Customers want to feed a machine from any outlet on our busway and move it later, without shutting down the line. I need a box that plugs into an outlet and feeds one three-phase load: 400 V, 50 Hz, 100 A, with neutral and earth. It must protect against overload and a 25 kA short circuit, reset without spares, trip from a remote 24 V signal and report on, off and tripped. It works indoors up to 35 °C, IP40 when mounted and shut, to IEC 61439-6. About 3,000 a year, mid-priced.

The busway is fixed, and nobody drills it. Its flange is 150 mm wide and 20 deep. The tabs are 4 thick, in two rows 61 apart: three at 0 and ±38 across, two at ±19, their tops 9 behind the flange's face. Each tab has room for a 35 x 25 guard, and there's a 20 x 28 key recess centred 15 off the middle, all 50 deep. An 8 x 60 interlock slot, with 20 clear behind the flange, lies 218.5 along and 56 across from the outlet's centre. Keep the box within 750 along, 320 across and 340 out from the flange, and under 20 kg for one fitter. The load cable is up to 45 across, plus a signal cable.

It's switched from outside with at most 100 N, and the handle must survive 150 N. While it's on, nobody may open the door, plug it in or pull it off, even with a 300 N tug. Off takes a padlock with a 6 mm shackle. The door has a key and opens at least 120°. Earth connects at least 5 mm ahead of the rest. We have a normal switchgear shop (sheet metal, welding, coating, machining, wiring), with outside suppliers for mouldings, castings, pressings, springs, plating and catalogue parts.

**Design reasoning**

**What the outlet and the fitter impose**

The busway fixes the contact pattern, the key and the interlock slot. The rest follows from three loads:

- Handle: 150 N at the end of a 75 mm lever is 11.25 N·m. If the switch jams, the whole drive takes it.
- Tug: 300 N on the box while it is on.
- Current: 100 A continuously, in a closed box at 35 °C.

**Choices weighed**

| Question | Chosen | Rejected, and why |
|---|---|---|
| Protection | Moulded case circuit breaker with shunt trip and signal contacts | Fuses need spares, and still need a switch that can be tripped |
| Handle to toggle | Gear sector and rack | A crank pin in a slotted slide: see below |
| Handle position | On the door | The toggle through a door slot: its tip ends 114 mm below the door's face, and the slot would spoil IP40 |
| Walls | Steel, 1.5 mm | 2 mm adds about 1.7 kg, which leaves 0.4 kg under the limit |
| Contact force | Copper leaves backed by steel springs | Copper alone relaxes when warm |

The crank is simpler. For a 34.6 mm stroke in a quarter turn it needs a radius of 34.56 / (2 sin 45°) = 24.4 mm. Turning 13° past OFF then gives only 24.4 x (sin 58° - sin 45°) = 3.4 mm, and the breaker needs about 3.3 mm to relatch after a trip. Play would eat the difference. A 22 mm pitch radius gives 5.0 mm.

**Filling 600 x 280 mm**

The plug sits at one end, the breaker in the middle and the load cable at the other end. Breaker and end wall are 215 mm apart. A cleat for the load cable stands behind the grommet and leaves about 160 mm for bending the load's conductors. The neutral link lies along one side of the breaker. Relay, fuse and terminals clip to a hat rail on the opposite wall. They reach 168 mm above the back plate and their wires loop higher, so the walls are 218 mm high.

Each wall turns inward as a 22 mm ledge, then up as a 19.5 mm lip. The door's rim shuts on the ledge on three sides and its skin stops 0.5 mm above the lip, so the door needs no gasket.

The back plate runs 28 mm past each end wall. Four C-shaped hangers slide there by 19 mm and hook 17 mm behind the busway's flange. Bolt and wing screw share one slot, which keeps each hanger square.

**A plug that cannot go in wrongly**

An off-centre post enters the key recess first. Shrouds reach 3 mm past the jaws and guide the tabs in. The earth jaw stands 8 mm further out than the others. Its blade has shoulders 22 mm long against 14 mm, so it cannot seat in another pole's place.

Current density at the blade's bolt hole, its narrowest section, is 100 A / (16 x 3 mm) = 2.1 A/mm². The 35 mm² cable carries 2.9 A/mm², in XLPE because of the heat. Contact force, about 40 N a leaf with the tab in, and plug-in force, about 130 N, are estimates.

**One quarter turn, three interlocks**

The toggle swings 40°. Where the slide grips it, 46.5 mm above its pivot, it moves 2 x 46.5 x tan 20° = 33.9 mm. A sector of 22 mm pitch radius gives 34.6 mm in 90°.

At 11.25 N·m the teeth carry 11.25 / 0.022 = 511 N. With play they overlap by 3.4 mm at worst. The sector's tooth then sees 511 / (3.4 x 2 x 0.33) = 228 MPa. That is too near the yield of S235, so sector, rack and shaft are S355.

- **Door:** a cross pin near the shaft's tip passes a keyhole in the handle plate only from OFF to RESET. Toward ON it lies across the plate's outer side and holds the door shut.
- **Busway:** a bar on the slide reaches through the busway's slot. After 7.7 mm of travel its toe starts behind the flange. If the box is offered up square at ON, the toe hits the flange 33.5 mm before home, and the first jaw reaches its tab only at 31 mm.
- **Padlock:** the shackle passes only when a sliding catch is pushed in. The catch then lies under the cross pin and also holds the door.

**Making 3,000 a year**

| Pieces | Material | Process and what it asks |
|---|---|---|
| Back plate, walls, door, breaker support, cleat foot | Steel DC01, 1.5 and 2 mm | Laser, press brake, weld, powder coat; earth studs masked |
| Drive frame, slide, interlock bar, lock cam, catch, cleat bar | S235 | Laser and bend, zinc; holes clear of bends |
| Hangers (12,000) | S235, 6 mm | Progressive die; tapped after bending |
| Sector, rack | S355, 4 mm | Laser-cut teeth, hence module 2 and 0.3 mm backlash |
| Shaft | S355 | Sawn square bar, ends turned, cross-drilled |
| Hub, coupling | Zinc | Die cast with draft; hub broached |
| Plug base and cover | BMC | Compression moulded; 1° draft |
| Four blades, ten leaves, ten jaw springs | Silvered copper; 301 spring steel | Dies, as 12,000 to 30,000 of each are needed |
| Earth blade, neutral link | Copper, silvered or tinned | Laser; only 3,000 of each |
| Guides, handle plate, cover, lever | PA6-GF30 V0 | Injection moulded; even walls |
| Handle springs | Stainless 304 | Coiled |
| Plug gasket | Foam | Steel-rule die |

Breaker, rail devices, hinges, cam lock, grommet, lugs, insulators and fasteners are bought. The power cables are too short to twist, so their lugs are set to angle in a jig before crimping.

**Order of assembly**

1. Weld case, support, cleat foot and studs; coat.
2. Fit grommet, gasket, hangers, tie mounts and cleat bar. Build the plug on the bench and screw it over its window.
3. Fit neutral link, breaker and line cables, each bolted at its blade first.
4. Fit rail and devices, then lay in the finished loom.
5. Lower the drive with its interlock bar and screw it to the breaker. It covers the breaker's accessory clamps, so it follows the loom.
6. Hang the complete door and connect its earth braid.

**Check against the brief**

| Target | Verdict |
|---|---|
| 750 x 320 x 340 mm | Met: 676 over the hangers, 285 over the hinges, 301 from flange to lever |
| Under 20 kg | Met: 17.9 kg, which leaves 2.1 kg for the four changes named below |
| Earth 5 mm ahead | Met with the box held square: 8 mm. Missed if it comes in 3° low at the plug end, where L1 and L3 gain 61 x sin 3° = 3.2 mm: a longer lead or a guide has to be worked out, and tested tilted |
| Door 120°, with a key | Met: 188°, keyed cam lock |
| 6 mm shackle | Met: 7 mm holes in lever, cover and catch |
| Cables | Load cable met: 62 mm clear inside the grommet, 50 mm between the cleat's studs. In line with the cleat it leaves 8.5 mm beside it for the signal cable, whose size and clamp are still open |
| Busway undrilled, room 50 mm deep | Met: hangers clamp its flange; the post, the deepest piece, goes 47 mm in |
| Moved without shutting down the line | Provided: at OFF the jaws part without load current. Not to be done until plunger and shields are in, and then to be tested |
| Remote trip, signals, reset | Provided; to be tested on each box |
| 100 N to switch | To be tested; it gives 100 x 75 / 22 = 341 N at the slide, before friction |
| 150 N on the handle | Steel teeth hold by calculation; the shaft at its pin holes and the welds have still to be calculated; the plastic and zinc parts are to be tested |
| Door shut and box held on while ON | Met by geometry; an unlocked door lifts about 8 mm at its free edge, no further |
| No plugging in while ON | Met with the box square, by 2.5 mm, but missed when tilted: the phase jaws need 10.5 mm more, which about 3° gives over the 190 mm from toe to jaws. A plunger pressed by the flange must free the slide, so that a loose box stays at OFF even with its door open; to be tested tilted too. Its place and stroke have to be worked out, and a catch that bears the 511 N of a forced handle |
| 300 N tug | To be tested; the bar's arm sees 165 MPa in bending, with twist on top |
| IP40 | Missed at the back plate's interlock slot, where an oblique gap of about 1.2 mm remains beside the bar and a 1 mm wire must not enter. The slot needs lips that wipe the bar. Their material and fixing have to be worked out, as the breaker support ends only 0.75 mm from the slot. Their drag counts in the 100 N test; whether they stop the wire is to be tested, as is the rest |
| 100 A at 35 °C, 25 kA, IEC 61439-6 | To be tested; 35 W over 0.6 m² at 5.5 W/m²K suggests an 11 K air rise, so 46 °C round the breaker. Its maker must first confirm that it carries 100 A at that heat |
| Mid price | Not costed |

**Trade-offs, and a hazard to remove**

- Behind the open door, the bare blades and the line cables stay live until the box is unplugged. Signal circuits fed from outside may stay live too. Protection against touch is missed there. A screwed-on, finger-safe shield must cover the blades and the breaker's line terminals. The neutral link, which the breaker does not switch, needs a separate one, so that connecting the load's neutral does not bare the phases. Cable openings that no finger passes have to be worked out, and room for the control wires, which leave the breaker above its line terminals.
- The 1.5 mm ledge bends if someone leans on the open door. Whether a plate under the hinge posts prevents that must be worked out.
- Wing screws are for hand tightening. At 3 N·m I estimate 213 MPa of bending and 10 MPa of pull in an S235 hanger, too near its yield: a stronger steel or a limit on the torque has to be settled before release.
- The grommet does not hold the load cable, and a pull could tear out the earth. So a steel bar with two M6 nuts clamps the cable to a foot on the back plate. The fitter must tighten it, and how hard a pull it holds is to be tested.
- Off the busway, the box needs a cradle when its door is open.

The model that follows does not show four changes yet: the plunger, the shields, the slot's lips and the earth's longer lead or guide. All four must be in before we release the box to you: the first two guard people against shock or an arc, without the lips it is not IP40, and without the last a tilted box may not connect earth 5 mm ahead.

design.py (build123d, millimetres) builds the pieces and their assembly, and ends with product, the parts list, where each made piece names the folder of its shop programs. Its other words: bodies: what moves as one, the first standing still; joins: how the copies of a body hold; joints: a tree, each at 0 in the pose drawn; after: joints that move first; holds_by: the pair that keeps a setting, or hand, or load; stops: copies that meet at the end of a range; followers: pushed along until they touch; springs: their two ends; order: each copy with the way it comes from, and how far; show: about six seconds of the product at work; stands: false if it is held, hung or bolted down; mounted: what a wall, door or bench holds; pushed: stays until it is moved on; part_of: the larger machine; yearly: how many are made in a year; spec: the ratings, loads, sizes and flows of such a product; tools: tool points with their payload; harnesses: wires and cables with their ends, holds and runs, cut to length. Part 1 of 2:

FILE: design.py
"""Busway tap-off box, 400 V 100 A."""
from math import acos, cos, degrees, pi, radians, sin, sqrt, tan

from build123d import *


# Case
LENGTH, WIDTH, WALL_H = 600, 280, 218
SHEET, BACK_T, LEDGE, LIP, FLANGE = 1.5, 2, 22, 19.5, 28
FOLD = 2 * SHEET  # outside radius of a bend
BACK = 54  # depth of the plug's pilot post
FLOOR = BACK + BACK_T
TOP = FLOOR + WALL_H
HINGE_WALL = WIDTH / 2 - SHEET
GROMMET_HOLE, GROMMET_Z = 70, 75
EARTH_STUD, WALL_STUD, DOOR_STUD = (86, 90), (210, 158), (230, 80)
BUS_W, BUS_H, STANDOFF = 150, 20, 7  # the busway's flange, and its gap to the back plate
HANGER_X, HANGER_T, HANGER_W, HANGER_R = 318, 6, 40, 7.5
HANGER_H, HANGER_SLIDE = STANDOFF + BUS_H + HANGER_T, 19
CLAMP_Y, HOOK_Y, BOLT_Y = 10, 17, 36  # a hanger's wing screw, tip and bolt, inward from the flange's edge
GASKET_W, GASKET_T = 10, 10
NEUTRAL_X, NEUTRAL_Y, NEUTRAL_PITCH, POST_H = 30, -105, 50, 30
CLEAT_X, CLEAT_H, CLEAT_T, CLEAT_L, CLEAT_PITCH, CLEAT_STUD = 260, 52, 2, 80, 56, 60  # holds a load cable up to 45 across

# Door
DOOR_T, DOOR_DEPTH, DOOR_SEAM, DOOR_OPEN = 2, 22, 0.2, 188
DOOR_TOP = TOP + DOOR_DEPTH  # the rim shuts on the ledge, the skin 0.5 over the lip
HINGE_X, HINGE_W, HINGE_BOLT, KNUCKLE_R = 201, 20, 14, 3.2
PIVOT_IN, PIVOT_DOWN = 4.5, 5.5  # from the door's outer corner
PIVOT_Y, PIVOT_Z = WIDTH / 2 - PIVOT_IN, DOOR_TOP - PIVOT_DOWN
BRIDGE_R, LEAF_SCREWS = 10, [(-13, -5), (13, -5)]
LOCK_Y, LOCK_DEPTH, CAM_T, CAM_W, CAM_REACH = -90, 18, 3, 16, 46
CAM_FACE, CAM_FREE = TOP - SHEET - DOOR_TOP, 1  # the tip lies on the ledge, and is bent so many degrees further
RAMP_FROM, RAMP_DROP, RAMP_ANGLE = 27, 1.5, 15
HANDLE_HOLE, HANDLE_PITCH, HANDLE_SIZE = 50, 55, 68
SKIN, HANDLE_H, HANDLE_ROOM, LEVER_H, LEVER_REACH, LEVER_HUB = 3, 29, 64, 22, 75, 18
HANDLE_NECK, LEVER_RIM = HANDLE_H - SKIN, HANDLE_H + 0.5
PADLOCK_R, PADLOCK_D, HASP_W = 48, 7, 18
CATCH_W, CATCH_T, CATCH_END, CATCH_TRAVEL = 33, 2, 17, 6
DISC_R, DISC_Z, FUNNEL = 30, 7, 4.5  # the coupling's flange, and the depth of its mouth
COUPLING_TOP, SPIGOT, SPIGOT_H, PEG_R, PEG_D = HANDLE_NECK - 0.5, 10, 12, 20, 6
BALL_D, DIMPLE_R, DETENT = 5, 2.1, (19, 19)
COIL_D, DETENT_WIRE, CATCH_WIRE = 4.8, 0.6, 0.5
BALL_Z = DISC_Z + SKIN - DIMPLE_R + BALL_D / sqrt(2)
DETENT_COIL, CATCH_COIL = HANDLE_NECK - BALL_Z - BALL_D / 2, HANDLE_ROOM / 2 - CATCH_END  # fitted lengths
QUARTER, RESET, LOST = 90, 8, 2  # degrees from OFF to ON, from OFF back to RESET, and of play at the cross pin
SPARE = 5  # degrees that lever and slide go past ON and RESET, for play and for the frame's setting
KEY_W, KEY_TURN = 7.6, 6  # the slot that passes the cross pin, from OFF to the stop beyond RESET
SOCKET = [(11, 11, 1.5), (5, 24, 1)]  # for the shaft and its cross pin, in the coupling

# Plug: each pole is (x, y) from the middle of the plug
PLUG_X, COLUMN, BAR_PITCH = -214, 30.5, 19
BASE_H, COVER_H, PLUG_WALL = 26, 15, 2.5
NOTCH, SHROUD, SHROUD_L, SHROUD_W, TAB_TOP = 14, 44, 34, 24, 18
NEUTRAL, L1, L2, L3, EARTH = POLES = [(COLUMN * (-1) ** k, BAR_PITCH * k) for k in range(-2, 3)]
PLUG_BOLTS = [(x, side * k * BAR_PITCH) for x, k in ((-COLUMN, 2), (COLUMN, 3)) for side in (-1, 1)]
COVER_SCREWS = [(-COLUMN, 0), (COLUMN, -BAR_PITCH), (COLUMN, BAR_PITCH)]
SCREW_SEAT = COVER_H - 6
BLADE_W, BLADE_T, SHOULDER, BLADE_TOP, BOLT_Z = 25, 3, 36, 70, 58
LEAF_T, SPRING_T, SPRING_FREE, RIVET_Z, RIVET_PITCH, EARTH_LEAD = 1.5, 0.8, 3, 12, 12, 8
JAW_STACK = BLADE_T + 2 * LEAF_T + 2 * SPRING_T
PALM, RING_T, NUT_H = 2.5, 1, 6.8  # thickness of a lug, a ring terminal and a nut M8
CONE_T, WASHER_T, LARGE_T, THICK_T = 2, 1.6, 1.2, 3  # of a conical, a plain, a large and a thick washer
SPRUNG = {3: 0.8, 4: 0.9, 5: 1.2, 6: 1.6}  # of a spring washer DIN 127, by its thread
TAP_BARREL = Pos(12, 0, 12)
BARREL, EARTH_BARREL, RING_BARREL, LUG_TILT = 11.5, 8.5, 5, 45

# Breaker and rotary drive
DRIVE_X, SUPPORT_H = 3, 12
BREAKER_L, BREAKER_W, BREAKER_H, POLE_PITCH = 161, 105, 86, 35
BREAKER_Z = FLOOR + SUPPORT_H
FIXING, PAD_X, PAD_Z, RIB_H, SUNK_Z = 131, 70, 24, 81, 39
BREAKER_SCREWS = [(side * FIXING / 2, side * POLE_PITCH / 2) for side in (-1, 1)]
FRAME_SCREWS = [(x, -y) for x, y in BREAKER_SCREWS]
TOGGLE_Z, TOGGLE_SWING = 56, 20
TOGGLE_RESET, TOGGLE_SPARE = 3.5, 2.5  # it latches so far past OFF, and has so much idle travel past that and past ON
FRAME_L, FRAME_W, FRAME_H, FRAME_T, FOOT_W = 113, 96, 46, 2.5, 16
FRAME_Z = BREAKER_Z + RIB_H + FRAME_H - FRAME_T  # underside of the top plate
GUIDE_X, GUIDE_Y, GUIDE_H, SLIDE_HALF = 46, 40, 12, 35
PLAY, FLOAT = 0.3, 0.5  # a side on cut and bent pieces; along the shaft, so that its tip can lean to find the handle
MODULE, TEETH, GEAR_T, BACKLASH = 2, 22, 4, 0.3
PITCH_R = MODULE * TEETH / 2
STROKE, OVERTRAVEL = PITCH_R * radians(QUARTER), PITCH_R * radians(RESET)
SLIDE_L, SLIDE_T, SLIDE_DROP = 54, 2, 23
TRACK = SLIDE_L + PITCH_R * radians(QUARTER + RESET + 2 * SPARE)
BAR_Y, BAR_T, NECK_W, TOE_L, TOE_H = 56, 3, 16, 30, 12  # the interlock bar
RACK_REBATE, PLAIN_REBATE = GEAR_T + SLIDE_T + 2 * PLAY, SLIDE_T + 2 * PLAY
SHAFT, SHAFT_SEAT, JOURNAL, HUB_H = 8, 8.1, 16, 20
HUB_PIN_D, HUB_PIN_L, HUB_PIN_Z, TENON_D = 3, 12, 14, 9.5
PIN_D, PIN_L, PIN_GAP = 4, 20, 3.5
PIN_Z = DOOR_TOP + SKIN + CATCH_T + PIN_GAP + PIN_D / 2 - FRAME_Z
SHAFT_TIP, SHAFT_L, TIP_D = PIN_Z + 6.5, 127, 6

# Hat rail, IEC 60715 TH 35-7.5, and the middles of its devices
RAIL_X, RAIL_Z, RAIL_L, RAIL_H, RAIL_T, SLOT_PITCH = 104, 129, 180, 7.5, 1, 25
RAIL_STUDS = (32, 161.5)
STOP_X, RELAY_X, FUSE_X = 59, 75.5, 103
TERMINAL_W, SOCKET_H = 5.2, 33
TERMINAL_XS = [114.8 + k * TERMINAL_W for k in range(8)]

# Wiring: a device's wire entry is (across the rail from its middle, out from the wall)
TERMINAL_ENTRY, FUSE_ENTRY, LOW_TIER, HIGH_TIER = (21, 27), (39, 20), (31, 16), (20.5, 25)
SOCKET_PITCH, FORK_T = 13, 0.8
LUG_L, RING_L = 21, 9  # of the crimped barrels
OUTLET_YS, OUTLET_Z, OUTLET_PITCH = (-46, -39, -32), 78.5, 4  # the breaker's shunt trip, trip alarm and ON-OFF contact
LOOM_D, BRANCH_D, MARKER = 12.5, 10, 12  # the wrapped loom and its branch to the relay; length of a marker sleeve
LOOM_Y = -76  # between breaker and neutral link
MOUNT_T, MOUNT_H, MOUNT_REACH = 2.5, 5, 14  # a tie mount's foot and bridge, and from its stud to the loom
FLOOR_TIES, WALL_TIES = (62, -50), [(134, 40, 0), (91, 36, -90)]  # x; on the hinge wall x, height and turn

ON = (Align.CENTER, Align.CENTER, Align.MIN)
UNDER = (Align.CENTER, Align.CENTER, Align.MAX)
CUT = Mode.SUBTRACT


def level(z):
    return Plane.XY.offset(z)


def downward(z):
    return Plane((0, 0, z), x_dir=(1, 0, 0), z_dir=(0, 0, -1))


def folded(path, t=SHEET, radius=None):
    """Section of a sheet that is folded along its middle line; the inside radius is t unless given."""
    with BuildSketch() as section:
        with BuildLine():
            FilletPolyline(*path, radius=(radius or t) + t / 2)
        trace(line_width=t)
    return section.sketch


# Case

def wall(length, butt=0, holes=()):
    """A wall with its mitred ledge and lip; y points inward. End walls butt between the long ones."""
    half, mid = length / 2, SHEET / 2
    with BuildPart() as p:
        with BuildSketch(Plane.YZ):
            add(folded([(mid, 0), (mid, WALL_H - mid), (LEDGE + mid, WALL_H - mid), (LEDGE + mid, WALL_H + LIP)]))
        extrude(amount=half - butt, both=True)
        with BuildSketch(level(WALL_H - FOLD - butt)):
            Polygon((half, FOLD), (half, 2 * LEDGE), (half - LEDGE - butt, 2 * LEDGE), (half - LEDGE - butt, LEDGE - SHEET),
                    (half - LEDGE + SHEET, LEDGE - SHEET), (half - FOLD, FOLD), align=None)
            if butt:
                with Locations((half, 0)):
                    Rectangle(2 * FOLD, 2 * FOLD)  # bend relief
            mirror(about=Plane.YZ)
        extrude(amount=2 * LIP, mode=CUT)
        for x, z, d in holes:
            with Locations(Pos(x, 0, z) * Rot(90, 0, 0)):
                Hole(d / 2)
    return p.part


def make_lock_wall():
    return wall(LENGTH)


def make_hinge_wall():
    with BuildPart() as p:
        add(wall(LENGTH))
        with Locations((-HINGE_X, HINGE_BOLT, WALL_H), (HINGE_X, HINGE_BOLT, WALL_H)):
            Hole(5.5 / 2)
    return p.part


def make_plug_end():
    return wall(WIDTH, SHEET)


def make_cable_end():
    return wall(WIDTH, SHEET, [(0, GROMMET_Z, GROMMET_HOLE)])


def make_back_plate():
    with BuildPart() as p:
        with BuildSketch() as window:
            Rectangle(2 * COLUMN + SHROUD_L + 1, 2 * BAR_PITCH + SHROUD_W + 1)
            with Locations((COLUMN, 0)):
                Rectangle(SHROUD_L + 1, 4 * BAR_PITCH + SHROUD_W + 1)
            fillet(window.vertices(), 2)
        opening = extrude(amount=BACK_T, mode=Mode.PRIVATE)
        with BuildSketch():
            RectangleRounded(LENGTH + 2 * FLANGE, WIDTH, 6)
            with GridLocations(2 * HANGER_X, BUS_W - CLAMP_Y - BOLT_Y + HANGER_SLIDE, 2, 2):
                SlotCenterToCenter(BOLT_Y - CLAMP_Y + HANGER_SLIDE, 6.6, rotation=90, mode=CUT)
            with Locations((DRIVE_X + OVERTRAVEL / 2, BAR_Y)):
                RectangleRounded(TRACK - SLIDE_L + NECK_W + 2, BAR_T + 1.5, 0.5, mode=CUT)
        extrude(amount=BACK_T)
        with Locations((PLUG_X, 0)):
            add(opening, mode=CUT)
            with Locations(*PLUG_BOLTS):
                Hole(5.4 / 2)
    return p.part


def make_plug_gasket():
    """Soft foam round the outlet; the busway squeezes it to the stand-off."""
    with BuildPart() as p:
        with BuildSketch():
            RectangleRounded(124, BUS_W - 4, GASKET_W + 3)
            offset(amount=-GASKET_W, mode=CUT)
        extrude(amount=-GASKET_T)
    return p.part


def make_door():
    with BuildPart() as p:
        Box(LENGTH, WIDTH, DOOR_DEPTH, align=UNDER)
        fillet(p.edges().group_by(Axis.Z)[-1], 2 * DOOR_T)
        offset(amount=-DOOR_T, openings=p.faces().sort_by(Axis.Z)[0])
        with GridLocations(LENGTH, WIDTH, 2, 2):
            Box(10, 10, 10, mode=CUT)  # corner reliefs
        with GridLocations(LENGTH, WIDTH - 2 * DOOR_T - DOOR_SEAM, 2, 2):
            Box(10, DOOR_SEAM, DOOR_DEPTH, align=UNDER, mode=CUT)  # seams and reliefs are welded shut and ground
        with Locations((0, WIDTH / 2, -DOOR_DEPTH)):
            Box(LENGTH, 2 * PIVOT_IN, 1.5, align=ON, mode=CUT)  # the hinge edge swings clear of the ledge
        with Locations((-HINGE_X, WIDTH / 2), (HINGE_X, WIDTH / 2)):
            Box(HINGE_W + 2 * PLAY, 10, DOOR_DEPTH, align=UNDER, mode=CUT)
        with BuildSketch():
            with Locations((0, LOCK_Y)):  # quarter-turn lock cut-out, 22.5 x 20.1 once coated
                Circle(22.7 / 2)
                Rectangle(20.3, 20.3, mode=Mode.INTERSECT)
            with Locations((DRIVE_X, 0)):
                Circle(HANDLE_HOLE / 2)
                with GridLocations(HANDLE_PITCH, HANDLE_PITCH, 2, 2):
                    Circle(4.5 / 2)
            with Locations((-HINGE_X, PIVOT_Y), (HINGE_X, PIVOT_Y)), Locations(*LEAF_SCREWS):
                Circle(3.4 / 2)
        extrude(amount=-DOOR_T, mode=CUT)
    return p.part


def cam_blank():
    """Cranked, and drawn as it sits when locked; free, its tip stands 0.4 nearer the door and so pulls it tight."""
    root, tip = -LOCK_DEPTH - CAM_T / 2, CAM_FACE - CAM_T / 2
    with BuildPart() as p:
        with BuildSketch(Plane.XZ):
            add(folded([(9, root), (-13, root), (-23, tip), (-CAM_REACH, tip)], CAM_T))
        extrude(amount=CAM_W / 2, both=True)
        fillet(p.edges().filter_by(Axis.Z).group_by(Axis.X)[0] + p.edges().filter_by(Axis.Z).group_by(Axis.X)[-1], 7)
        Box(8 + PLAY, 8 + PLAY, 60, mode=CUT)
    return p.part


def make_lock_cam():
    """A ramp on the leading edge takes it under the ledge."""
    with BuildPart() as p:
        add(cam_blank())
        with Locations(Pos(-RAMP_FROM, -CAM_W / 2, CAM_FACE - RAMP_DROP) * Rot(RAMP_ANGLE, 0, 0)):
            Box(CAM_REACH, CAM_W, CAM_T, align=(Align.MAX, Align.CENTER, Align.MIN), mode=CUT)
    return p.part


def hanger_stamping():
    """A C that slides over the edge of the busway's flange; y points inward from that edge."""
    web = -HANGER_R - HANGER_T / 2
    upper, lower = -HANGER_T / 2, HANGER_T / 2 - HANGER_H
    with BuildPart() as p:
        with BuildSketch(Plane.YZ):
            add(folded([(BOLT_Y + 9, upper), (web, upper), (web, lower), (HOOK_Y, lower)], HANGER_T, HANGER_R))
        extrude(amount=HANGER_W / 2, both=True)
        with Locations((0, (CLAMP_Y + BOLT_Y) / 2)):
            Hole(8 / 2, HANGER_T)  # for the die's pilot and the plater's hook
    return p.part


def make_hanger():
    """Bolt and wing screw come from the front through one slot, which keeps it square. The wing screw presses the flange onto the hook."""
    with BuildPart() as p:
        add(hanger_stamping())
        with Locations((0, CLAMP_Y), (0, BOLT_Y)):
            Hole(6 / 2, HANGER_T)  # tapped M6
    return p.part


def make_support():
    mid = SHEET / 2
    side = [(53, mid), (38, mid), (38, SUPPORT_H - mid)]
    with BuildPart() as p:
        with BuildSketch(Plane.YZ):
            add(folded(side + [(-y, z) for y, z in reversed(side)]))
        extrude(amount=75, both=True)
        with Locations(*BREAKER_SCREWS):
            Hole(5.4 / 2)
    return p.part


def make_cleat_foot():
    """The load cable lies across its rounded edges, in line with the grommet."""
    mid, side = CLEAT_T / 2, 14
    with BuildPart() as p:
        with BuildSketch(Plane.XZ):
            add(folded([(-side, 0), (-side, CLEAT_H - mid), (side, CLEAT_H - mid), (side, 0)], CLEAT_T))
        extrude(amount=CLEAT_L / 2, both=True)
    return p.part


def make_cleat_bar():
    """Delivered screwed down on the foot; the fitter lifts it off and clamps the load cable under it."""
    mid, side = CLEAT_T / 2, 10
    with BuildPart() as p:
        with BuildSketch(Plane.XZ):
            add(folded([(-side, 10), (-side, mid), (side, mid), (side, 10)], CLEAT_T))
        extrude(amount=CLEAT_L / 2, both=True)
        with Locations((0, -CLEAT_PITCH / 2), (0, CLEAT_PITCH / 2)):
            Hole(6.6 / 2)
    return p.part


def make_neutral_link():
    with BuildPart() as p:
        with BuildSketch():
            RectangleRounded(NEUTRAL_PITCH + 25, 20, 2)
            with GridLocations(NEUTRAL_PITCH, 0, 2, 1):
                Circle(9 / 2, mode=CUT)
            Circle(5.4 / 2, mode=CUT)  # for the clinch nut of the shunt trip's return
        extrude(amount=BLADE_T)
    return p.part


# Plug

def plug_outline(grow):
    with BuildSketch() as s:
        Rectangle(2 * COLUMN + 46 + 2 * grow, 4 * BAR_PITCH + 2 * grow)
        with Locations((COLUMN, 0)):
            Rectangle(46 + 2 * grow, 6 * BAR_PITCH + 2 * grow)
        fillet(s.vertices(), 2)
    return s.sketch


def pocket(plane, height):
    """The tube round one jaw."""
    with BuildPart() as p:
        with BuildSketch(plane):
            RectangleRounded(SHROUD_L, SHROUD_W, 4)
        extrude(amount=height, taper=1)
        with BuildSketch(plane):
            RectangleRounded(BLADE_W + 2, 17, 1)
        extrude(amount=height, taper=-1, mode=CUT)
    return p.part


def shroud(depth):
    """It reaches past the jaw's tips; its flared slot leads a busbar tab 4 thick between them."""
    side = [(3, -TAB_TOP), (3.6, 4 - depth), (6, -depth)]
    with BuildPart() as p:
        add(pocket(downward(0), depth))
        with BuildSketch(Plane.YZ):
            Polygon(*side, *[(-y, z) for y, z in reversed(side)], align=None)
        extrude(amount=SHROUD_L, both=True, mode=CUT)
    return p.part


def make_plug_base():
    """A tray with one pocket a pole; shrouds and pilot post pass through the back plate."""
    with BuildPart() as p:
        extrude(plug_outline(1), BASE_H, taper=1)
        with BuildSketch(), Locations((COLUMN + 23, 0)):
            RectangleRounded(12, 5 * BAR_PITCH, 2)  # foot
        extrude(amount=SKIN, taper=1)
        with BuildSketch(level(SKIN)):
            add(plug_outline(-PLUG_WALL))
        extrude(amount=BASE_H, taper=-1, mode=CUT)
        with BuildSketch():
            with Locations(*PLUG_BOLTS, *COVER_SCREWS):
                Circle(5.5)
        extrude(amount=BASE_H, taper=1)
        with Locations(*POLES):
            Box(SHROUD_L - 4, SHROUD_W - 4, SKIN, align=ON, mode=CUT)
        for pole in POLES:
            lead = EARTH_LEAD * (pole == EARTH)
            with Locations(pole):
                add([pocket(level(0), BASE_H), shroud(SHROUD + lead)])
            with BuildSketch(level(BASE_H - NOTCH - lead)), Locations(pole):
                Rectangle(SHOULDER + 1, BLADE_T + 0.2)  # seat of the blade's shoulders
            extrude(amount=NOTCH + lead, taper=-1, mode=CUT)
        for inset, top, mode in ((0, 0, Mode.ADD), (SKIN, SKIN, CUT)):
            with BuildSketch(downward(top)), Locations((0, 15)):
                RectangleRounded(18 - 2 * inset, 26 - 2 * inset, 6 - inset)  # pilot post, off centre to polarise
            extrude(amount=FLOOR - inset, taper=1, mode=mode)
        chamfer(p.edges().group_by(Axis.Z)[0], 4)
        with BuildSketch():
            with Locations(*PLUG_BOLTS):
                Circle(4.5 / 2)
        extrude(amount=BASE_H, taper=-0.5, mode=CUT)
        with BuildSketch(downward(BASE_H)), Locations(*COVER_SCREWS):
            Circle(3.6 / 2)
        extrude(amount=14.5, taper=0.5, mode=CUT)
    return p.part


def cover_notch():
    with BuildPart() as p:
        with BuildSketch(), Locations((1, PLUG_WALL / 2 - 2 * BAR_PITCH)):
            Rectangle(8, 2 * PLUG_WALL)
        extrude(amount=7, taper=3)
    return p.part


def make_plug_cover():
    """Its five wells bear on the blades' shoulders."""
    with BuildPart() as p:
        extrude(plug_outline(0), COVER_H, taper=1)
        extrude(plug_outline(-PLUG_WALL), COVER_H - SKIN, taper=1, mode=CUT)
        add(cover_notch(), mode=CUT)
        with BuildSketch(), Locations(*POLES):
            RectangleRounded(43, 13, 1)
        extrude(amount=COVER_H - 1, taper=-1)
        with BuildSketch(), Locations(*COVER_SCREWS):
            Circle(6.5)
        extrude(amount=COVER_H - 1, taper=-1)
        with BuildPart():  # outer bosses: drafted downward inside the wall, upward outside it
            with Locations(*PLUG_BOLTS):
                Cone(6.5, 6.8, COVER_H - 1, align=ON)
            extrude(plug_outline(-1), COVER_H, mode=Mode.INTERSECT)
        with Locations(*PLUG_BOLTS):
            Cone(6.4, 6.1, COVER_H, align=ON)
        with BuildSketch(downward(COVER_H)), Locations(*POLES):
            RectangleRounded(37, 8, 1)
        extrude(amount=COVER_H - SKIN, taper=1, mode=CUT)
        with BuildSketch(), Locations(*POLES):
            Rectangle(BLADE_W + 2, BLADE_T + 0.3)
        extrude(amount=SKIN, taper=-1, mode=CUT)
        with Locations(*PLUG_BOLTS, *COVER_SCREWS):
            Cone(2.25, 2.45, SCREW_SEAT, align=ON, mode=CUT)
            with Locations((0, 0, SCREW_SEAT)):
                Cone(4.3, 4.4, COVER_H - SCREW_SEAT, align=ON, mode=CUT)
    return p.part


def make_blade(lead=0):
    foot = RIVET_Z - lead - 8
    with BuildPart() as p:
        with BuildSketch(Plane.XZ) as s:
            with Locations((0, foot)):
                Rectangle(BLADE_W, BLADE_TOP - foot, align=(Align.CENTER, Align.MIN))
            with Locations((0, BASE_H - NOTCH - lead)):
                Rectangle(SHOULDER, NOTCH + lead - 0.1, align=(Align.CENTER, Align.MIN))
            fillet(s.vertices(), 1)
            with Locations((0, BOLT_Z)):
                Circle(9 / 2, mode=CUT)
            with Locations((0, RIVET_Z - lead)), GridLocations(RIVET_PITCH, 0, 2, 1):
                Circle(4.1 / 2, mode=CUT)
        extrude(amount=BLADE_T / 2, both=True)
    return p.part


def make_earth_blade():
    """Its jaw stands further out: earth makes first and breaks last. Its longer shoulders fit no other seat."""
    return make_blade(EARTH_LEAD)


def jaw_strip(path, t, radius):
    """A strip of the jaw, about its two rivets."""
    with BuildPart() as p:
        with BuildSketch(Plane.YZ):
            add(folded(path, t, radius))
        extrude(amount=BLADE_W / 2, both=True)
        with Locations(Plane.XZ), GridLocations(RIVET_PITCH, 0, 2, 1):
            Hole(4.1 / 2)
    return p.part


def make_jaw_leaf():  # the springs close a pair from 3 to about 2.5; a busbar tab 4 thick climbs its 12 degree flares
    y = (BLADE_T + LEAF_T) / 2
    return jaw_strip([(y, 7), (y, -9), (y + 2, -16), (y, -41), (y + 2.5, -53)], LEAF_T, 2.5)


def make_jaw_spring():  # drawn 0.3 into the leaf and bent further still, it presses with about 20 N
    y = (JAW_STACK - SPRING_T) / 2
    return jaw_strip([(y, 7), (y, -7), (y + 3.5, -16), (y, -37)], SPRING_T, 6.5)


# Rotary drive: z = 0 is the underside of the frame's top plate

def make_drive_frame():
    mid = FRAME_T / 2
    leg, foot = FRAME_L / 2 - mid, FRAME_T + mid - FRAME_H
    side = [(FIXING / 2 + 8, foot), (leg, foot), (leg, mid)]
    with BuildPart() as p:
        with BuildSketch(Plane.XZ):
            add(folded(side + [(-x, z) for x, z in reversed(side)], FRAME_T, 2))
        extrude(amount=FRAME_W / 2, both=True)
        with BuildSketch(Plane.YZ):  # leaves four feet
            with Locations((0, -FRAME_H)):
                Rectangle(FRAME_W, 40)
                with GridLocations(POLE_PITCH, 0, 2, 1):
                    Rectangle(FOOT_W, 40, mode=CUT)
        extrude(amount=FIXING, both=True, mode=CUT)
        ends = p.edges().filter_by(Axis.Z).group_by(Axis.X)
        fillet(ends[0] + ends[-1], 2)
        with BuildSketch():
            with Locations((-27.5, 0)):
                Rectangle(15, 40)
                Circle(19.5, mode=Mode.INTERSECT)
            with Locations((34.5, 3)):
                RectangleRounded(28, 48, 1)
            with Locations((-47, -25)):
                Rectangle(3, 4)
            Circle((JOURNAL + 0.4) / 2)
            with Locations((0, -GUIDE_Y), *GridLocations(2 * GUIDE_X, 2 * GUIDE_Y, 2, 2)):
                Circle(4.3 / 2)
            with GridLocations(FIXING + 1, POLE_PITCH, 2, 2):
                SlotOverall(8, 4.5)
        extrude(amount=FRAME_H, both=True, mode=CUT)
    return p.part


def guide(height, screws, middle):
    """The slide runs between the rebate and the frame; the rebate's ends are its stops."""
    back = GUIDE_Y - SLIDE_HALF - PLAY
    with BuildPart() as p:
        with BuildSketch(downward(0)), Locations((middle, -back - 1)):
            RectangleRounded(TRACK + 4.5, 8, 1)
        extrude(amount=height + SKIN, taper=1)
        for y, wide, deep in ((0.4, 7, SKIN), (-2.4, SKIN, GUIDE_H - 0.5)):  # flange and rib, from boss to boss
            with BuildSketch(downward(0)), Locations((0, y)):
                Rectangle(2 * GUIDE_X, wide)
            extrude(amount=deep, taper=1)
        with Locations(*[(x, 0) for x in screws]):
            Cone(4, 4.2, GUIDE_H, align=UNDER)
            Cone(1.65, 1.5, GUIDE_H, align=UNDER, mode=CUT)
        with BuildSketch(level(-height)), Locations((middle, back)):
            Rectangle(TRACK, 10, align=(Align.CENTER, Align.MIN))
        extrude(amount=height, taper=-1, mode=CUT)
    return p.part


def make_rack_guide():
    return guide(RACK_REBATE, (-GUIDE_X, 0, GUIDE_X), OVERTRAVEL / 2)


def make_plain_guide():
    return guide(PLAIN_REBATE, (-GUIDE_X, GUIDE_X), -OVERTRAVEL / 2)


def make_slide():
    high, low, side = -PLAY - SLIDE_T / 2, SLIDE_T / 2 - SLIDE_DROP, PITCH_R + 4
    with BuildPart() as p:
        with BuildSketch(Plane.YZ):
            add(folded([(-SLIDE_HALF, high - GEAR_T), (-side, high - GEAR_T), (-side, low),
                        (side, low), (side, high), (SLIDE_HALF, high)], SLIDE_T))
        extrude(amount=SLIDE_L / 2, both=True)
        with BuildSketch():
            RectangleRounded(10.2, 18, 1)  # takes the toggle
            with Locations((13.5, 0)):
                Circle(3 / 2)
            with Locations((0, -SLIDE_HALF)), GridLocations(SLIDE_L / 2, 0, 2, 1):
                RectangleRounded(12, 6, 1)  # the rack's welds lie sunk in these notches, away from its teeth
        extrude(amount=-SLIDE_DROP, mode=CUT)
    return p.part


def make_interlock_bar():
    """It hangs from the slide through the back plate. At OFF its toe passes a slot 8 x 60 in the busway's flange;
    toward ON it runs behind the flange, so that the box can be neither pulled off nor, if held square, pushed on."""
    arm, floor = -SLIDE_DROP - BAR_T / 2, FLOOR - FRAME_Z
    toe, tip = floor - BACK_T - STANDOFF - BUS_H - 1.5, -NECK_W / 2 - TOE_L
    with BuildPart() as p:
        with BuildSketch(Plane.YZ):
            add(folded([(12, arm), (BAR_Y, arm), (BAR_Y, toe - TOE_H)], BAR_T))
        extrude(amount=TRACK, both=True)
        with BuildSketch(Plane.XZ) as s:
            Polygon((NECK_W / 2, 0), (-NECK_W / 2, 0), (-NECK_W / 2, toe), (tip + 8, toe), (tip, toe - 3),
                    (tip, toe - TOE_H), (NECK_W / 2, toe - TOE_H), align=None)
            with Locations((0, floor + 1)):  # the foot covers the back plate's slot, and passes a pull into the plate
                Rectangle(2 * (TRACK - SLIDE_L) + NECK_W + 4, 10, align=(Align.CENTER, Align.MIN))
                Rectangle(40, -floor, align=(Align.CENTER, Align.MIN))
            fillet(s.vertices(), 1.5)
        extrude(amount=2 * BAR_Y, both=True, mode=Mode.INTERSECT)
    return p.part


def make_rack():
    """Its back and ends lie flush with the slide's, in the corner of the welding jig."""
    pitch, root = pi * MODULE, PITCH_R + 1.25 * MODULE
    foot = (pitch - BACKLASH) / 2 + 2.5 * MODULE * tan(radians(20))
    with BuildPart() as p:
        with BuildSketch(level(-PLAY)):
            with Locations((0, -root)):
                Rectangle(SLIDE_L, SLIDE_HALF - root, align=(Align.CENTER, Align.MAX))
            with Locations(*[(k * pitch - STROKE / 2, -root) for k in range(-1, 7)]):
                Trapezoid(foot, 2.25 * MODULE, 70, align=(Align.CENTER, Align.MIN))
        extrude(amount=-GEAR_T)
    return p.part


def make_sector():
    """Twelve involute gaps, 20 degrees, in a round blank."""
    base = PITCH_R * cos(radians(20))

    def involute(r):
        angle = acos(min(base / r, 1))
        return tan(angle) - angle

    def flank(r):
        half_gap = (pi * MODULE + BACKLASH) / 4 / PITCH_R + involute(r) - involute(PITCH_R)
        return Vector(r, 0).rotate(Axis.Z, degrees(half_gap))

    root, low, middle, tip = map(flank, (PITCH_R - 1.25 * MODULE, base, PITCH_R, PITCH_R + 1.25 * MODULE))
    with BuildSketch() as gap:
        with BuildLine():
            Polyline((root.X, 0), root, low)
            ThreePointArc(low, middle, tip)
            Line(tip, (tip.X, 0))
            mirror(about=Plane.XZ)
        make_face()
    with BuildSketch() as tenon:
        Rectangle(SHAFT + 0.2, SHAFT + 0.2)
        Circle((TENON_D + 0.2) / 2, mode=Mode.INTERSECT)
    with BuildPart() as p:
        with BuildSketch(level(-FLOAT)):
            Circle(PITCH_R + MODULE)
            add(tenon.sketch, mode=CUT)
            with Locations(*[Rot(0, 0, k * 360 / TEETH - 90) for k in range(-4, 8)]):
                add(gap.sketch, mode=CUT)
        extrude(amount=-GEAR_T)
    return p.part


def hub_casting():
    with BuildPart() as p:
        Cone(18.5, 18.4, 2.5, align=ON)
        Cone(14, 13.5, 7, align=ON)
        with Locations((0, 0, 2.5)):
            Cone(11, 11.5, 4.5, align=ON, mode=CUT)
        for angle in (45, -45):
            with BuildSketch():
                Rectangle(25, 2.5, rotation=angle)
            extrude(amount=6.5, taper=3)
        with BuildSketch():
            RectangleRounded(13.5, 13.5, 2)
        extrude(amount=HUB_H, taper=1.5)
        Cylinder(JOURNAL / 2, FRAME_T + PLAY, align=UNDER)
        for plane, height in ((level(0), HUB_H), (downward(0), FRAME_T + PLAY)):
            with BuildSketch(plane):
                RectangleRounded(SHAFT - 1.6, SHAFT - 1.6, 0.5)
            extrude(amount=height, taper=-1.5, mode=CUT)
    return p.part


def make_hub():
    with BuildPart() as p:
        add(hub_casting())
        Box(SHAFT_SEAT, SHAFT_SEAT, 3 * HUB_H, mode=CUT)
        with Locations(Pos(0, 0, HUB_PIN_Z) * Rot(0, 90, 0)):
            Hole(HUB_PIN_D / 2)
    return p.part


def make_shaft():
    """Pinned to the hub; the sector sits on its tenon, against the shoulders that the bar's corners leave."""
    with BuildPart() as p:
        with Locations((0, 0, SHAFT_TIP)):
            Box(SHAFT, SHAFT, SHAFT_L, align=UNDER)
            Cone(TIP_D / 2 + SHAFT_L, TIP_D / 2, SHAFT_L, align=UNDER, mode=Mode.INTERSECT)  # lead-in
        with Locations(Pos(0, 0, PIN_Z) * Rot(90, 0, 0)):
            Hole(PIN_D / 2)
        with Locations(Pos(0, 0, FRAME_T + HUB_PIN_Z) * Rot(0, 90, 0)):
            Hole(HUB_PIN_D / 2)
        with BuildSketch(downward(-FLOAT)):
            Circle(SHAFT)
            Circle(TENON_D / 2, mode=CUT)
        extrude(amount=SHAFT_L - SHAFT_TIP, mode=CUT)
    return p.part


# Door handle: z = 0 is the door's outer face

def make_handle_plate():
    """The cross pin passes its keyhole only from OFF to RESET: this is the door interlock."""
    with BuildPart() as p:
        with BuildSketch():
            RectangleRounded(HANDLE_SIZE, HANDLE_SIZE, 6.5)
            with GridLocations(HANDLE_PITCH, HANDLE_PITCH, 2, 2):
                Circle(4.5 / 2, mode=CUT)
        extrude(amount=SKIN)
        Cylinder(HANDLE_HOLE / 2 - 0.5, 1, align=UNDER)
        Cone(13.8, 14.1, 10, align=UNDER)
        with PolarLocations(13.9, 8):
            Cone(1, 1.2, 9, align=UNDER)
        # lead-in; one of its slots is 1.6 wider, for the reset travel
        for long, wide, angle in ((18, 18, 45), (PIN_L + 4.2, 6, 0), (PIN_L + 4.2, KEY_W, 90 + KEY_TURN)):
            with BuildSketch(downward(0)):
                RectangleRounded(long, wide, 1.5, rotation=angle)
            extrude(amount=10, taper=-1, mode=CUT)
        with BuildSketch():
            RectangleRounded(13, 16, 3)  # the shaft comes in on the door's arc
            RectangleRounded(KEY_W, PIN_L + 4, 1.5, rotation=KEY_TURN)
        extrude(amount=SKIN, mode=CUT)
        with BuildSketch(level(SKIN)), GridLocations(CATCH_W + 2 * PLAY + SKIN, 0, 2, 1):
            RectangleRounded(SKIN, 48, 1)  # rails, which guide the catch and carry the coupling
        extrude(amount=DISC_Z - SKIN, taper=1)
        with BuildSketch(level(SKIN)), PolarLocations(PEG_R, 2):
            Circle(PEG_D / 2)  # stop pegs
        extrude(amount=DISC_Z, taper=0.5)
        with Locations(Pos(0, CATCH_END - 1, SKIN + CATCH_T / 2) * Rot(-90, 0, 0)):
            Cylinder(COIL_D / 2 + 0.2, CATCH_COIL + 1, align=ON, mode=CUT)  # bed of the catch's spring
    return p.part


def make_catch():
    """A padlock passes only with this hasp pushed in; the edge of its window then lies under the cross pin and holds the door."""
    low, high = SKIN + CATCH_T / 2, COUPLING_TOP - CATCH_T / 2
    eye, wall = -PADLOCK_R - CATCH_TRAVEL, HANDLE_ROOM / 2
    riser, end = eye + 10.5, eye - HASP_W / 2
    with BuildPart() as p:
        with BuildSketch(Plane.YZ):
            add(folded([(-wall, low), (riser, low), (riser, high), (end, high)], CATCH_T))
        extrude(amount=HASP_W / 2, both=True)
        fillet(p.edges().filter_by(Axis.Z).group_by(Axis.Y)[0], 6)
        with BuildSketch(level(SKIN)):
            with Locations((0, CATCH_END)):
                RectangleRounded(CATCH_W, CATCH_END + wall, 1, align=(Align.CENTER, Align.MAX))
                Rectangle(2.5, CATCH_COIL - CATCH_TRAVEL, align=(Align.CENTER, Align.MIN))  # carries the spring, and is the inward stop
            RectangleRounded(13, PIN_L + 4, 1, mode=CUT)
        extrude(amount=CATCH_T)
        with Locations((0, eye)):
            Hole(PADLOCK_D / 2)
    return p.part


def make_coupling():
    """It takes the cross pin below and the lever above. A ball holds it at OFF; its two slots end on the pegs."""
    ease, mouth = degrees(PLAY / PEG_R), SKIN + CATCH_T + PLAY
    with BuildPart() as p:
        with BuildSketch(level(DISC_Z)):
            Circle(DISC_R)
            with BuildLine(mode=Mode.PRIVATE):
                travel = CenterArc((0, 0), PEG_R, ease - RESET - LOST - SPARE, QUARTER + RESET + 2 * (LOST + SPARE - ease))
            for turn in (0, 180):
                SlotArc(travel, PEG_D + 2 * PLAY, rotation=turn, mode=CUT)
        extrude(amount=SKIN)
        with Locations((0, 0, mouth)):
            Cone(14.8, 15, DISC_Z - mouth, align=ON)
        for grow, foot, mode in ((SKIN, DISC_Z, Mode.ADD), (0, mouth, CUT)):
            for wide, long, corner in SOCKET:
                with BuildSketch(level(foot)):
                    RectangleRounded(wide + 2 * grow, long + 2 * grow, corner + grow)
                extrude(amount=COUPLING_TOP - foot - SKIN + grow, taper=1.8, mode=mode)
        for z, size in ((mouth, (12, 25)), (mouth + FUNNEL, (4.4, 23.6))):  # the funnel turns a lever that is 20 degrees off into line
            with BuildSketch(level(z)):
                RectangleRounded(*size, 1)
        loft(mode=CUT)
        with BuildSketch(level(COUPLING_TOP)):
            RectangleRounded(SPIGOT, SPIGOT, 1)
        extrude(amount=SPIGOT_H, taper=1)
        with Locations((0, 0, COUPLING_TOP - SKIN)):
            Cone(2.5, 2.1, SPIGOT_H + SKIN, align=ON, mode=CUT)  # the lever's screw goes in from inside
        with Locations((*DETENT, DISC_Z + SKIN)):
            Cone(DIMPLE_R - 1.3, DIMPLE_R, 1.3, align=UNDER, mode=CUT)
    return p.part


def padlock_ear():
    with BuildSketch() as s:
        SlotCenterPoint((0, -30), (0, -PADLOCK_R), HASP_W)
        with Locations((0, -PADLOCK_R)):
            Circle(PADLOCK_D / 2, mode=CUT)
    return s.sketch


def make_handle_cover():
    deep = HANDLE_NECK - SKIN
    with BuildPart() as p:
        with BuildSketch(downward(HANDLE_NECK)) as top:
            RectangleRounded(HANDLE_SIZE + 1, HANDLE_SIZE + 1, 7)
        extrude(amount=deep, taper=1)
        with BuildSketch(level(SKIN)):
            RectangleRounded(HANDLE_ROOM, HANDLE_ROOM, 4.5)
        extrude(amount=deep, taper=1, mode=CUT)
        with BuildSketch(level(HANDLE_NECK)):
            add([top.sketch_local, padlock_ear()])
            Circle(LEVER_HUB / 2 + PLAY, mode=CUT)
        extrude(amount=SKIN)
        with Locations((0, -HANDLE_SIZE / 2, SKIN)):
            Box(HASP_W + 2 * PLAY, 10, CATCH_T + PLAY, align=ON, mode=CUT)
        with Locations((0, 0, HANDLE_NECK)):
            with GridLocations(HANDLE_PITCH, HANDLE_PITCH, 2, 2):  # screwed from inside the door
                Cone(5, 5.3, deep, align=UNDER)
                Cone(1.7, 1.49, deep, align=UNDER, mode=CUT)
            with Locations(DETENT):  # for the ball and its spring
                Cone(4.4, 4.6, deep - DISC_Z - 0.5, align=UNDER)
                Cone(BALL_D / 2 + 0.2, BALL_D / 2 + 0.06, deep - DISC_Z - 0.5, align=UNDER, mode=CUT)
    return p.part


def make_lever():
    """At OFF its pointer lies over the cover's padlock ear, and its grip points away from the lock."""
    rim, seat, top = LEVER_RIM, COUPLING_TOP, LEVER_RIM + LEVER_H
    with BuildPart() as p:
        with BuildSketch(level(rim)):
            add(padlock_ear())
        extrude(amount=SKIN)
        for inset, mode in ((0, Mode.ADD), (SKIN, CUT)):
            with BuildPart(mode=mode) as grip:
                with BuildSketch(level(rim)):
                    Circle(19 - inset)
                    SlotCenterPoint((0, LEVER_REACH / 2 - 5), (0, 0), 20 - 2 * inset)
                extrude(amount=LEVER_H - inset, taper=2)
                fillet(grip.edges().group_by(Axis.Z)[-1], 4 - inset)
        with Locations((0, 0, seat)):
            Cone(LEVER_HUB / 2, LEVER_HUB / 2 + 0.3, top - 2 - seat, align=ON)
        with BuildSketch(level(seat)):
            RectangleRounded(SPIGOT + 0.25, SPIGOT + 0.25, 1)
        extrude(amount=SPIGOT_H + PLAY, taper=1, mode=CUT)
        with Locations((0, 0, top)):  # cored round the blind boss of its screw
            Cone(6.2, 6.5, 11, align=UNDER, mode=CUT)
            Cone(4.1, 3.9, 11, align=UNDER)
        with Locations((0, 0, seat + SPIGOT_H)):
            Cone(1.65, 1.5, 11.5, align=ON, mode=CUT)
    return p.part


def make_detent_spring():  # about 10 N
    return make_washer(COIL_D - 2 * DETENT_WIRE, COIL_D, DETENT_COIL)


def make_catch_spring():  # 4 to 10 N
    return make_washer(COIL_D - 2 * CATCH_WIRE, COIL_D, CATCH_COIL)


# Bought units

def make_breaker():
    with BuildPart() as p:
        Box(BREAKER_L, BREAKER_W, RIB_H - 10, align=ON)
        Box(BREAKER_W, BREAKER_W, BREAKER_H, align=ON)
        Box(64, 46, BREAKER_H + 3, align=ON)
        with GridLocations(0, POLE_PITCH, 1, 2):
            Box(BREAKER_L, 15, RIB_H, align=ON)
        with BuildSketch(level(PAD_Z)), GridLocations(2 * PAD_X + 20, POLE_PITCH, 2, 3):
            SlotCenterToCenter(20, 20)  # terminal wells, for lugs M8
        extrude(amount=BREAKER_H, mode=CUT)
        with Locations((0, 0, PAD_Z)), GridLocations(2 * PAD_X, POLE_PITCH, 2, 3):
            Hole(8 / 2, 18)
        with Locations((0, 0, RIB_H)):
            with Locations(*BREAKER_SCREWS):
                CounterBoreHole(4.5 / 2, 4.5, RIB_H - SUNK_Z)
            with Locations(*FRAME_SCREWS):
                Hole(4 / 2, 12)
        with Locations((0, 0, 50)), GridLocations(0, BREAKER_W, 1, 2):
            Box(BREAKER_L, 1.5, 1, mode=CUT)  # seam of the cover
        with GridLocations(124, BREAKER_W, 2, 2):
            Box(4, 3, BREAKER_H, align=ON, mode=CUT)
        with GridLocations(BREAKER_L, POLE_PITCH, 2, 2):
            Box(9, 2.5, BREAKER_H, align=ON, mode=CUT)  # slots for phase barriers
        with Locations((0, 0, RIB_H - 10)), GridLocations(150, BREAKER_W - 6, 2, 2), GridLocations(6, 0, 2, 1):
            Hole(1.2, 6)  # for terminal shields
        with Locations((37, -BREAKER_W / 2, BREAKER_H)):
            Box(16, 6, 8, mode=CUT)  # recess of the trip unit
        with BuildSketch(Plane.YZ.offset(-BREAKER_W / 2)):  # wire entries of the accessories, which lie under the front cover
            for y, ways in zip(OUTLET_YS, (2, 3, 3)):
                with Locations((y, OUTLET_Z)), GridLocations(0, OUTLET_PITCH, 1, ways):
                    Circle(3.6 / 2)
        extrude(amount=10, mode=CUT)
        leans = [k * (TOGGLE_SWING + TOGGLE_SPARE) / 2 for k in range(-2, 3)] + [TOGGLE_SWING + TOGGLE_RESET + TOGGLE_SPARE]
        with Locations(*[Pos(0, 0, TOGGLE_Z) * Rot(0, lean, 0) for lean in leans]):
            Box(8, 14.4, 50, align=ON, mode=CUT)
        with Locations(Pos(0, 0, TOGGLE_Z) * Rot(90, 0, 0)):
            Cylinder(6.05, 24.2, mode=CUT)
    return p.part


def make_toggle():
    with BuildPart() as p:
        Box(8, 14, 58, align=ON)
        Cylinder(6, 24, rotation=(90, 0, 0))
    return p.part


def make_rail():
    side = [(35 / 2, RAIL_H - RAIL_T / 2), (13, RAIL_H - RAIL_T / 2), (13, RAIL_T / 2)]
    with BuildPart() as p:
        with BuildSketch(Plane.YZ):
            add(folded(side + [(-y, z) for y, z in reversed(side)], RAIL_T, 0.8))
        extrude(amount=RAIL_L / 2, both=True)
        with BuildSketch(), Locations((3, 0)), GridLocations(SLOT_PITCH, 0, 7, 1):
            SlotOverall(15, 5.3)
        extrude(amount=RAIL_T, mode=CUT)
    return p.part


def rail_device(side, width):
    """A housing from half of its side view, with a DIN foot (IEC 60715); z = 0 is the rail's back."""
    with BuildPart() as p:
        with BuildSketch(Plane.YZ):
            Polygon(*side, *[(-y, z) for y, z in reversed(side)], align=None)
            Rectangle(32, 2 * RAIL_H, mode=CUT)
            with Locations((0, RAIL_H - 0.6)):
                Rectangle(35.2, 1.2, mode=CUT)
        extrude(amount=width / 2, both=True)
    return p.part


def make_end_stop():
    with BuildPart() as p:
        add(rail_device([(24, 3), (24, 24), (16, 27), (16, 33)], 9.5))
        with Locations((0, 0, 33)), GridLocations(0, 16, 1, 2):
            Hole(2.5, 6)
    return p.part


def make_terminal():
    with BuildPart() as p:
        add(rail_device([(21, 3), (21, 13), (19, 15), (21, 18), (21, 34), (14, 38), (14, 47)], TERMINAL_W - 0.1))
        with Locations((0, 0, 47)), GridLocations(0, 9, 1, 3):
            Hole(1.8, 8)
        with Locations((0, 0, TERMINAL_ENTRY[1])), GridLocations(0, 2 * TERMINAL_ENTRY[0], 1, 2):
            Box(3.8, 12, 11, mode=CUT)
    return p.part


def make_fuse_holder():
    with BuildPart() as p:
        add(rail_device([(39, 3), (39, 40), (22.5, 44), (22.5, 60)], 18))
        with Locations((0, 0, FUSE_ENTRY[1])), GridLocations(0, 2 * FUSE_ENTRY[0], 1, 2):
            Box(8, 14, 6, mode=CUT)
        with Locations((0, 0, 44)), GridLocations(0, 60, 1, 2):
            Hole(3, 10)
        with Locations(*[(0, 0, z) for z in (30, 33, 36)]), GridLocations(9, 78, 2, 2):
            Box(6, 3, 1, mode=CUT)  # vents
        with Locations((0, 17, 60)):
            Box(15, 4, 6, mode=CUT)  # grip of the fuse carrier
    return p.part


def relay_blades(thick):
    """The standard pattern of an 8-blade miniature relay."""
    with BuildSketch() as s:
        for y, apart in ((8.9, 10), (4.3, 10), (-1.7, 10), (-8.9, 14.2)):
            with Locations((-apart / 2, y), (apart / 2, y)):
                Rectangle(5, thick)
    return s.sketch


def make_relay_socket():
    with BuildPart() as p:
        add(rail_device([(36, 3), (36, 19), (26, 19), (26, 28), (15, 28), (15, SOCKET_H)], 23))
        with BuildSketch(level(SOCKET_H)):
            add(relay_blades(0.44))
        extrude(amount=-8, mode=CUT)
        for y, z in (LOW_TIER, HIGH_TIER):
            with PolarLocations(0, 2), Locations((0, y, z)), GridLocations(SOCKET_PITCH, 0, 2, 1):
                Cylinder(3.5, 3, align=ON, mode=CUT)
                Box(7, 6, 3, align=(Align.CENTER, Align.MIN, Align.MIN), mode=CUT)  # open to the end, for a fork terminal
                Cylinder(3 / 2, FORK_T, align=ON)
                with Locations((0, 0, FORK_T)):
                    Cylinder(2.7, 3 - FORK_T, align=ON)
    return p.part


def make_relay():
    with BuildPart() as p:
        Box(19.5, 26, 3, align=ON)
        extrude(relay_blades(0.5), -6.4)
        with Locations((0, -4)):
            Cylinder(7, 28, align=ON)
        with Locations((0, 8)), GridLocations(12, 4, 2, 2):
            Box(4, 0.8, 26, align=ON)
    return p.part


def make_relay_cover():
    with BuildPart() as p:
        Box(21.5, 28, 35, align=ON)
        Box(19.5, 26, 34, align=ON, mode=CUT)
    return p.part


def hinge_bridge(radius):
    """The fork's stop, as it lies under the post's arm when the door is open."""
    with BuildPart() as p:
        Cylinder(radius, HINGE_W, rotation=(0, 90, 0))
        with Locations((0, -1, -KNUCKLE_R)):
            Box(HINGE_W, radius, radius, align=(Align.CENTER, Align.MAX, Align.MAX), mode=Mode.INTERSECT)
    return p.part


def make_hinge_post():
    """About the hinge's axis."""
    foot, bolt = TOP - PIVOT_Z, PIVOT_IN - HINGE_BOLT
    with BuildPart() as p:
        with BuildSketch(Plane.YZ):
            Polygon((-15.5, foot), (-2, foot), (-2, -KNUCKLE_R), (0, -KNUCKLE_R), (0, 1.5), (-13, 1.5), (-15.5, -1), align=None)
            Circle(KNUCKLE_R)
            Circle(1.55, mode=CUT)
        extrude(amount=6, both=True)
        add(hinge_bridge(BRIDGE_R + PLAY), mode=CUT)
        with Locations((0, bolt, foot)):
            Cylinder(5 / 2, 7.5, align=ON, mode=CUT)
    return p.part

def make_hinge_fork():
    """It straddles the door's edge and carries the pin."""
    roof, edge = PIVOT_DOWN - DOOR_T, PIVOT_IN + 2.5
    with BuildPart() as p:
        with BuildSketch(Plane.YZ):
            Polygon((-13, roof), (-13, 0), (-5, -14), (edge, -14), (edge, 6), (1, 6), (1, roof), align=None)
        extrude(amount=HINGE_W / 2, both=True)
        with Locations((0, -4.5, roof)):
            Box(32, 9, 8, align=UNDER)
        with Locations((0, PIVOT_IN + 1.35, roof)):
            Box(32, 2.3, 15, align=UNDER)
        with Locations((0, 0, 1.8), (0, 16.5, 6)):
            Box(12.3, 40, 30, align=UNDER, mode=CUT)
        add(hinge_bridge(BRIDGE_R), rotation=(DOOR_OPEN, 0, 0))
        with Locations(Plane.YZ):
            Hole(3 / 2)
        with Locations((0, 0, roof)), Locations(*LEAF_SCREWS):
            Cylinder(3 / 2, 6, align=UNDER, mode=CUT)
    return p.part


def make_hinge_pin():
    with BuildPart() as p:
        with BuildLine(Plane.XY.rotated((65, 0, 0))):
            pull = FilletPolyline((HINGE_W / 2, 0), (-18, 0), (-18, -16), radius=2)
        with BuildSketch(Plane.YZ.offset(HINGE_W / 2)):
            Circle(3 / 2)
        sweep(path=pull)
    return p.part


def make_lock_barrel():
    with BuildPart() as p:
        Cylinder(11, LOCK_DEPTH - 0.2, align=UNDER)
        Box(20, 20, 60, mode=Mode.INTERSECT)
        Cone(14, 12, 4, align=ON)
        Hole(6.05)
        Cylinder(8.1, 4, align=ON, mode=CUT)
        with Locations((0, 0, -8)):
            Cylinder(8.6, 4, arc_size=2 * QUARTER, align=None, mode=CUT)  # room for the core's stop
    return p.part


def make_lock_core():
    with BuildPart() as p:
        Cylinder(6, LOCK_DEPTH, align=UNDER)
        Cylinder(8, 4, align=ON)
        Box(8, 8, LOCK_DEPTH + CAM_T - 0.2, align=UNDER)
        with Locations((0, 0, -7.8)):
            Cylinder(8.4, 3.6, arc_size=QUARTER, align=None)
        with Locations((0, 0, 4)):
            Box(2, 9, 16, mode=CUT)  # keyway
        with Locations((0, 0, -LOCK_DEPTH - CAM_T)):
            Cylinder(5 / 2, 11, align=ON, mode=CUT)
    return p.part


def make_lock_nut():
    with BuildPart() as p:
        add(make_nut(22, 27, 5))
        add(make_washer(22, 33, 1.5))
    return p.part


def make_grommet():
    with BuildPart() as p:
        Cylinder(GROMMET_HOLE / 2 + 6, SHEET + 7)
        fillet(p.edges().filter_by(GeomType.CIRCLE), 1.5)
        with Locations((0, 0, -SHEET / 2)):
            add(make_washer(GROMMET_HOLE, 100, SHEET), mode=CUT)
        with Locations((0, 0, -2.5)):
            Cylinder(GROMMET_HOLE / 2 - 4, 10, align=ON, mode=CUT)  # leaves the membrane
    return p.part


def make_insulator():
    with BuildPart() as p:
        add(make_nut(8, 25, POST_H))
        with Locations((0, 0, POST_H / 2)):
            Cylinder(5, 7)
    return p.part


def barrel_axis(barrel, tilt=0):
    """From a lug's palm to the closed end of its barrel, z along the cable."""
    return Pos(13 + barrel * sin(radians(tilt)), 0) * Rot(0, 90 - tilt, 0) * Pos(-barrel / 2, 0)


def make_lug(bore, barrel, tilt=0, palm=PALM, length=LUG_L, stud=8):
    """As crimped: the strands fill its barrel."""
    neck = 15 + barrel * sin(radians(tilt))
    with BuildPart() as p:
        with BuildSketch():
            Circle(stud)
            Polygon((0, -stud), (neck, -barrel / 2), (neck, barrel / 2), (0, stud), align=None)
            Circle({4: 4.3, 8: 8.4}[stud] / 2, mode=CUT)
        extrude(amount=palm)
        with Locations(barrel_axis(barrel, tilt) * Pos(0, 0, length)):
            Cylinder(barrel / 2, length, align=UNDER)
            Cylinder(bore / 2, 1, align=UNDER, mode=CUT)
    return p.part


def make_tap_lug():
    """Bent up, so that it lies on the load cable's lug and clears its barrel."""
    with BuildPart() as p:
        add(make_washer(8.4, 16, RING_T))
        with BuildSketch(Plane.XZ):
            add(folded([(6, RING_T / 2), (10.5, RING_T / 2), (10.5, 14)], RING_T))
        extrude(amount=2, both=True)
        with Locations(TAP_BARREL * Pos(0, 0, RING_L)):
            Cylinder(RING_BARREL / 2, RING_L, align=UNDER)
            Cylinder(4 / 2, RING_L - 3, align=UNDER, mode=CUT)
    return p.part


def make_sleeve(barrel):
    """Shrunk tight on a lug's barrel."""
    with BuildPart() as p:
        with Locations((0, 0, 4.5)):
            add(make_washer(barrel - 0.3, barrel + 1.5, 21))
    return p.part


def make_tie_mount():
    """The loom lies along x on its bridge, and the tie passes under that; the stud stands to the side."""
    with BuildPart() as p:
        with BuildSketch():
            SlotCenterPoint((0, MOUNT_REACH / 2), (0, 0), 11)
            with Locations((0, MOUNT_REACH)):
                Circle(5.3 / 2, mode=CUT)
        extrude(amount=MOUNT_T)
        Box(11, 8, MOUNT_H, align=ON)
        Box(5.2, 15, MOUNT_H - 2, align=ON, mode=CUT)
    return p.part


def make_washer(bore, outside, thick):
    with BuildPart() as p:
        Cylinder(outside / 2, thick, align=ON)
        Hole(bore / 2)
    return p.part


def make_spring_washer(d):
    return make_washer(d + 0.1, {3: 6.2, 4: 7.6, 5: 9.2, 6: 11.8}[d], SPRUNG[d])


def make_nut(d, flats, high):
    with BuildPart() as p:
        with BuildSketch():
            RegularPolygon(flats / 2, 6, major_radius=False)
            Circle(d / 2, mode=CUT)
        extrude(amount=high)
    return p.part


def make_locking_nut(d, flats, high):
    with BuildPart() as p:
        add(make_nut(d, flats, high))
        add(make_washer(d, 0.94 * flats, high + 1.8))  # collar with the nylon ring
    return p.part


def make_bolt(d, length, flats, high):
    with BuildPart() as p:
        with BuildSketch():
            RegularPolygon(flats / 2, 6, major_radius=False)
        extrude(amount=high)
        Cylinder(d / 2, length, align=UNDER)
    return p.part


def make_screw(d, length, head, high, key=None):
    """Pan head with a cross recess, or a cap head for a hexagon key."""
    with BuildPart() as p:
        Cylinder(head / 2, high, align=ON)
        fillet(p.edges().group_by(Axis.Z)[-1], 0.8 if key else high / 2)
        Cylinder(d / 2, length, align=UNDER)
        with BuildSketch(level(high)):
            if key:
                RegularPolygon(key / 2, 6, major_radius=False)
            else:
                Rectangle(d, d / 4)
                Rectangle(d / 4, d)
        extrude(amount=-high / 2, mode=CUT)
    return p.part
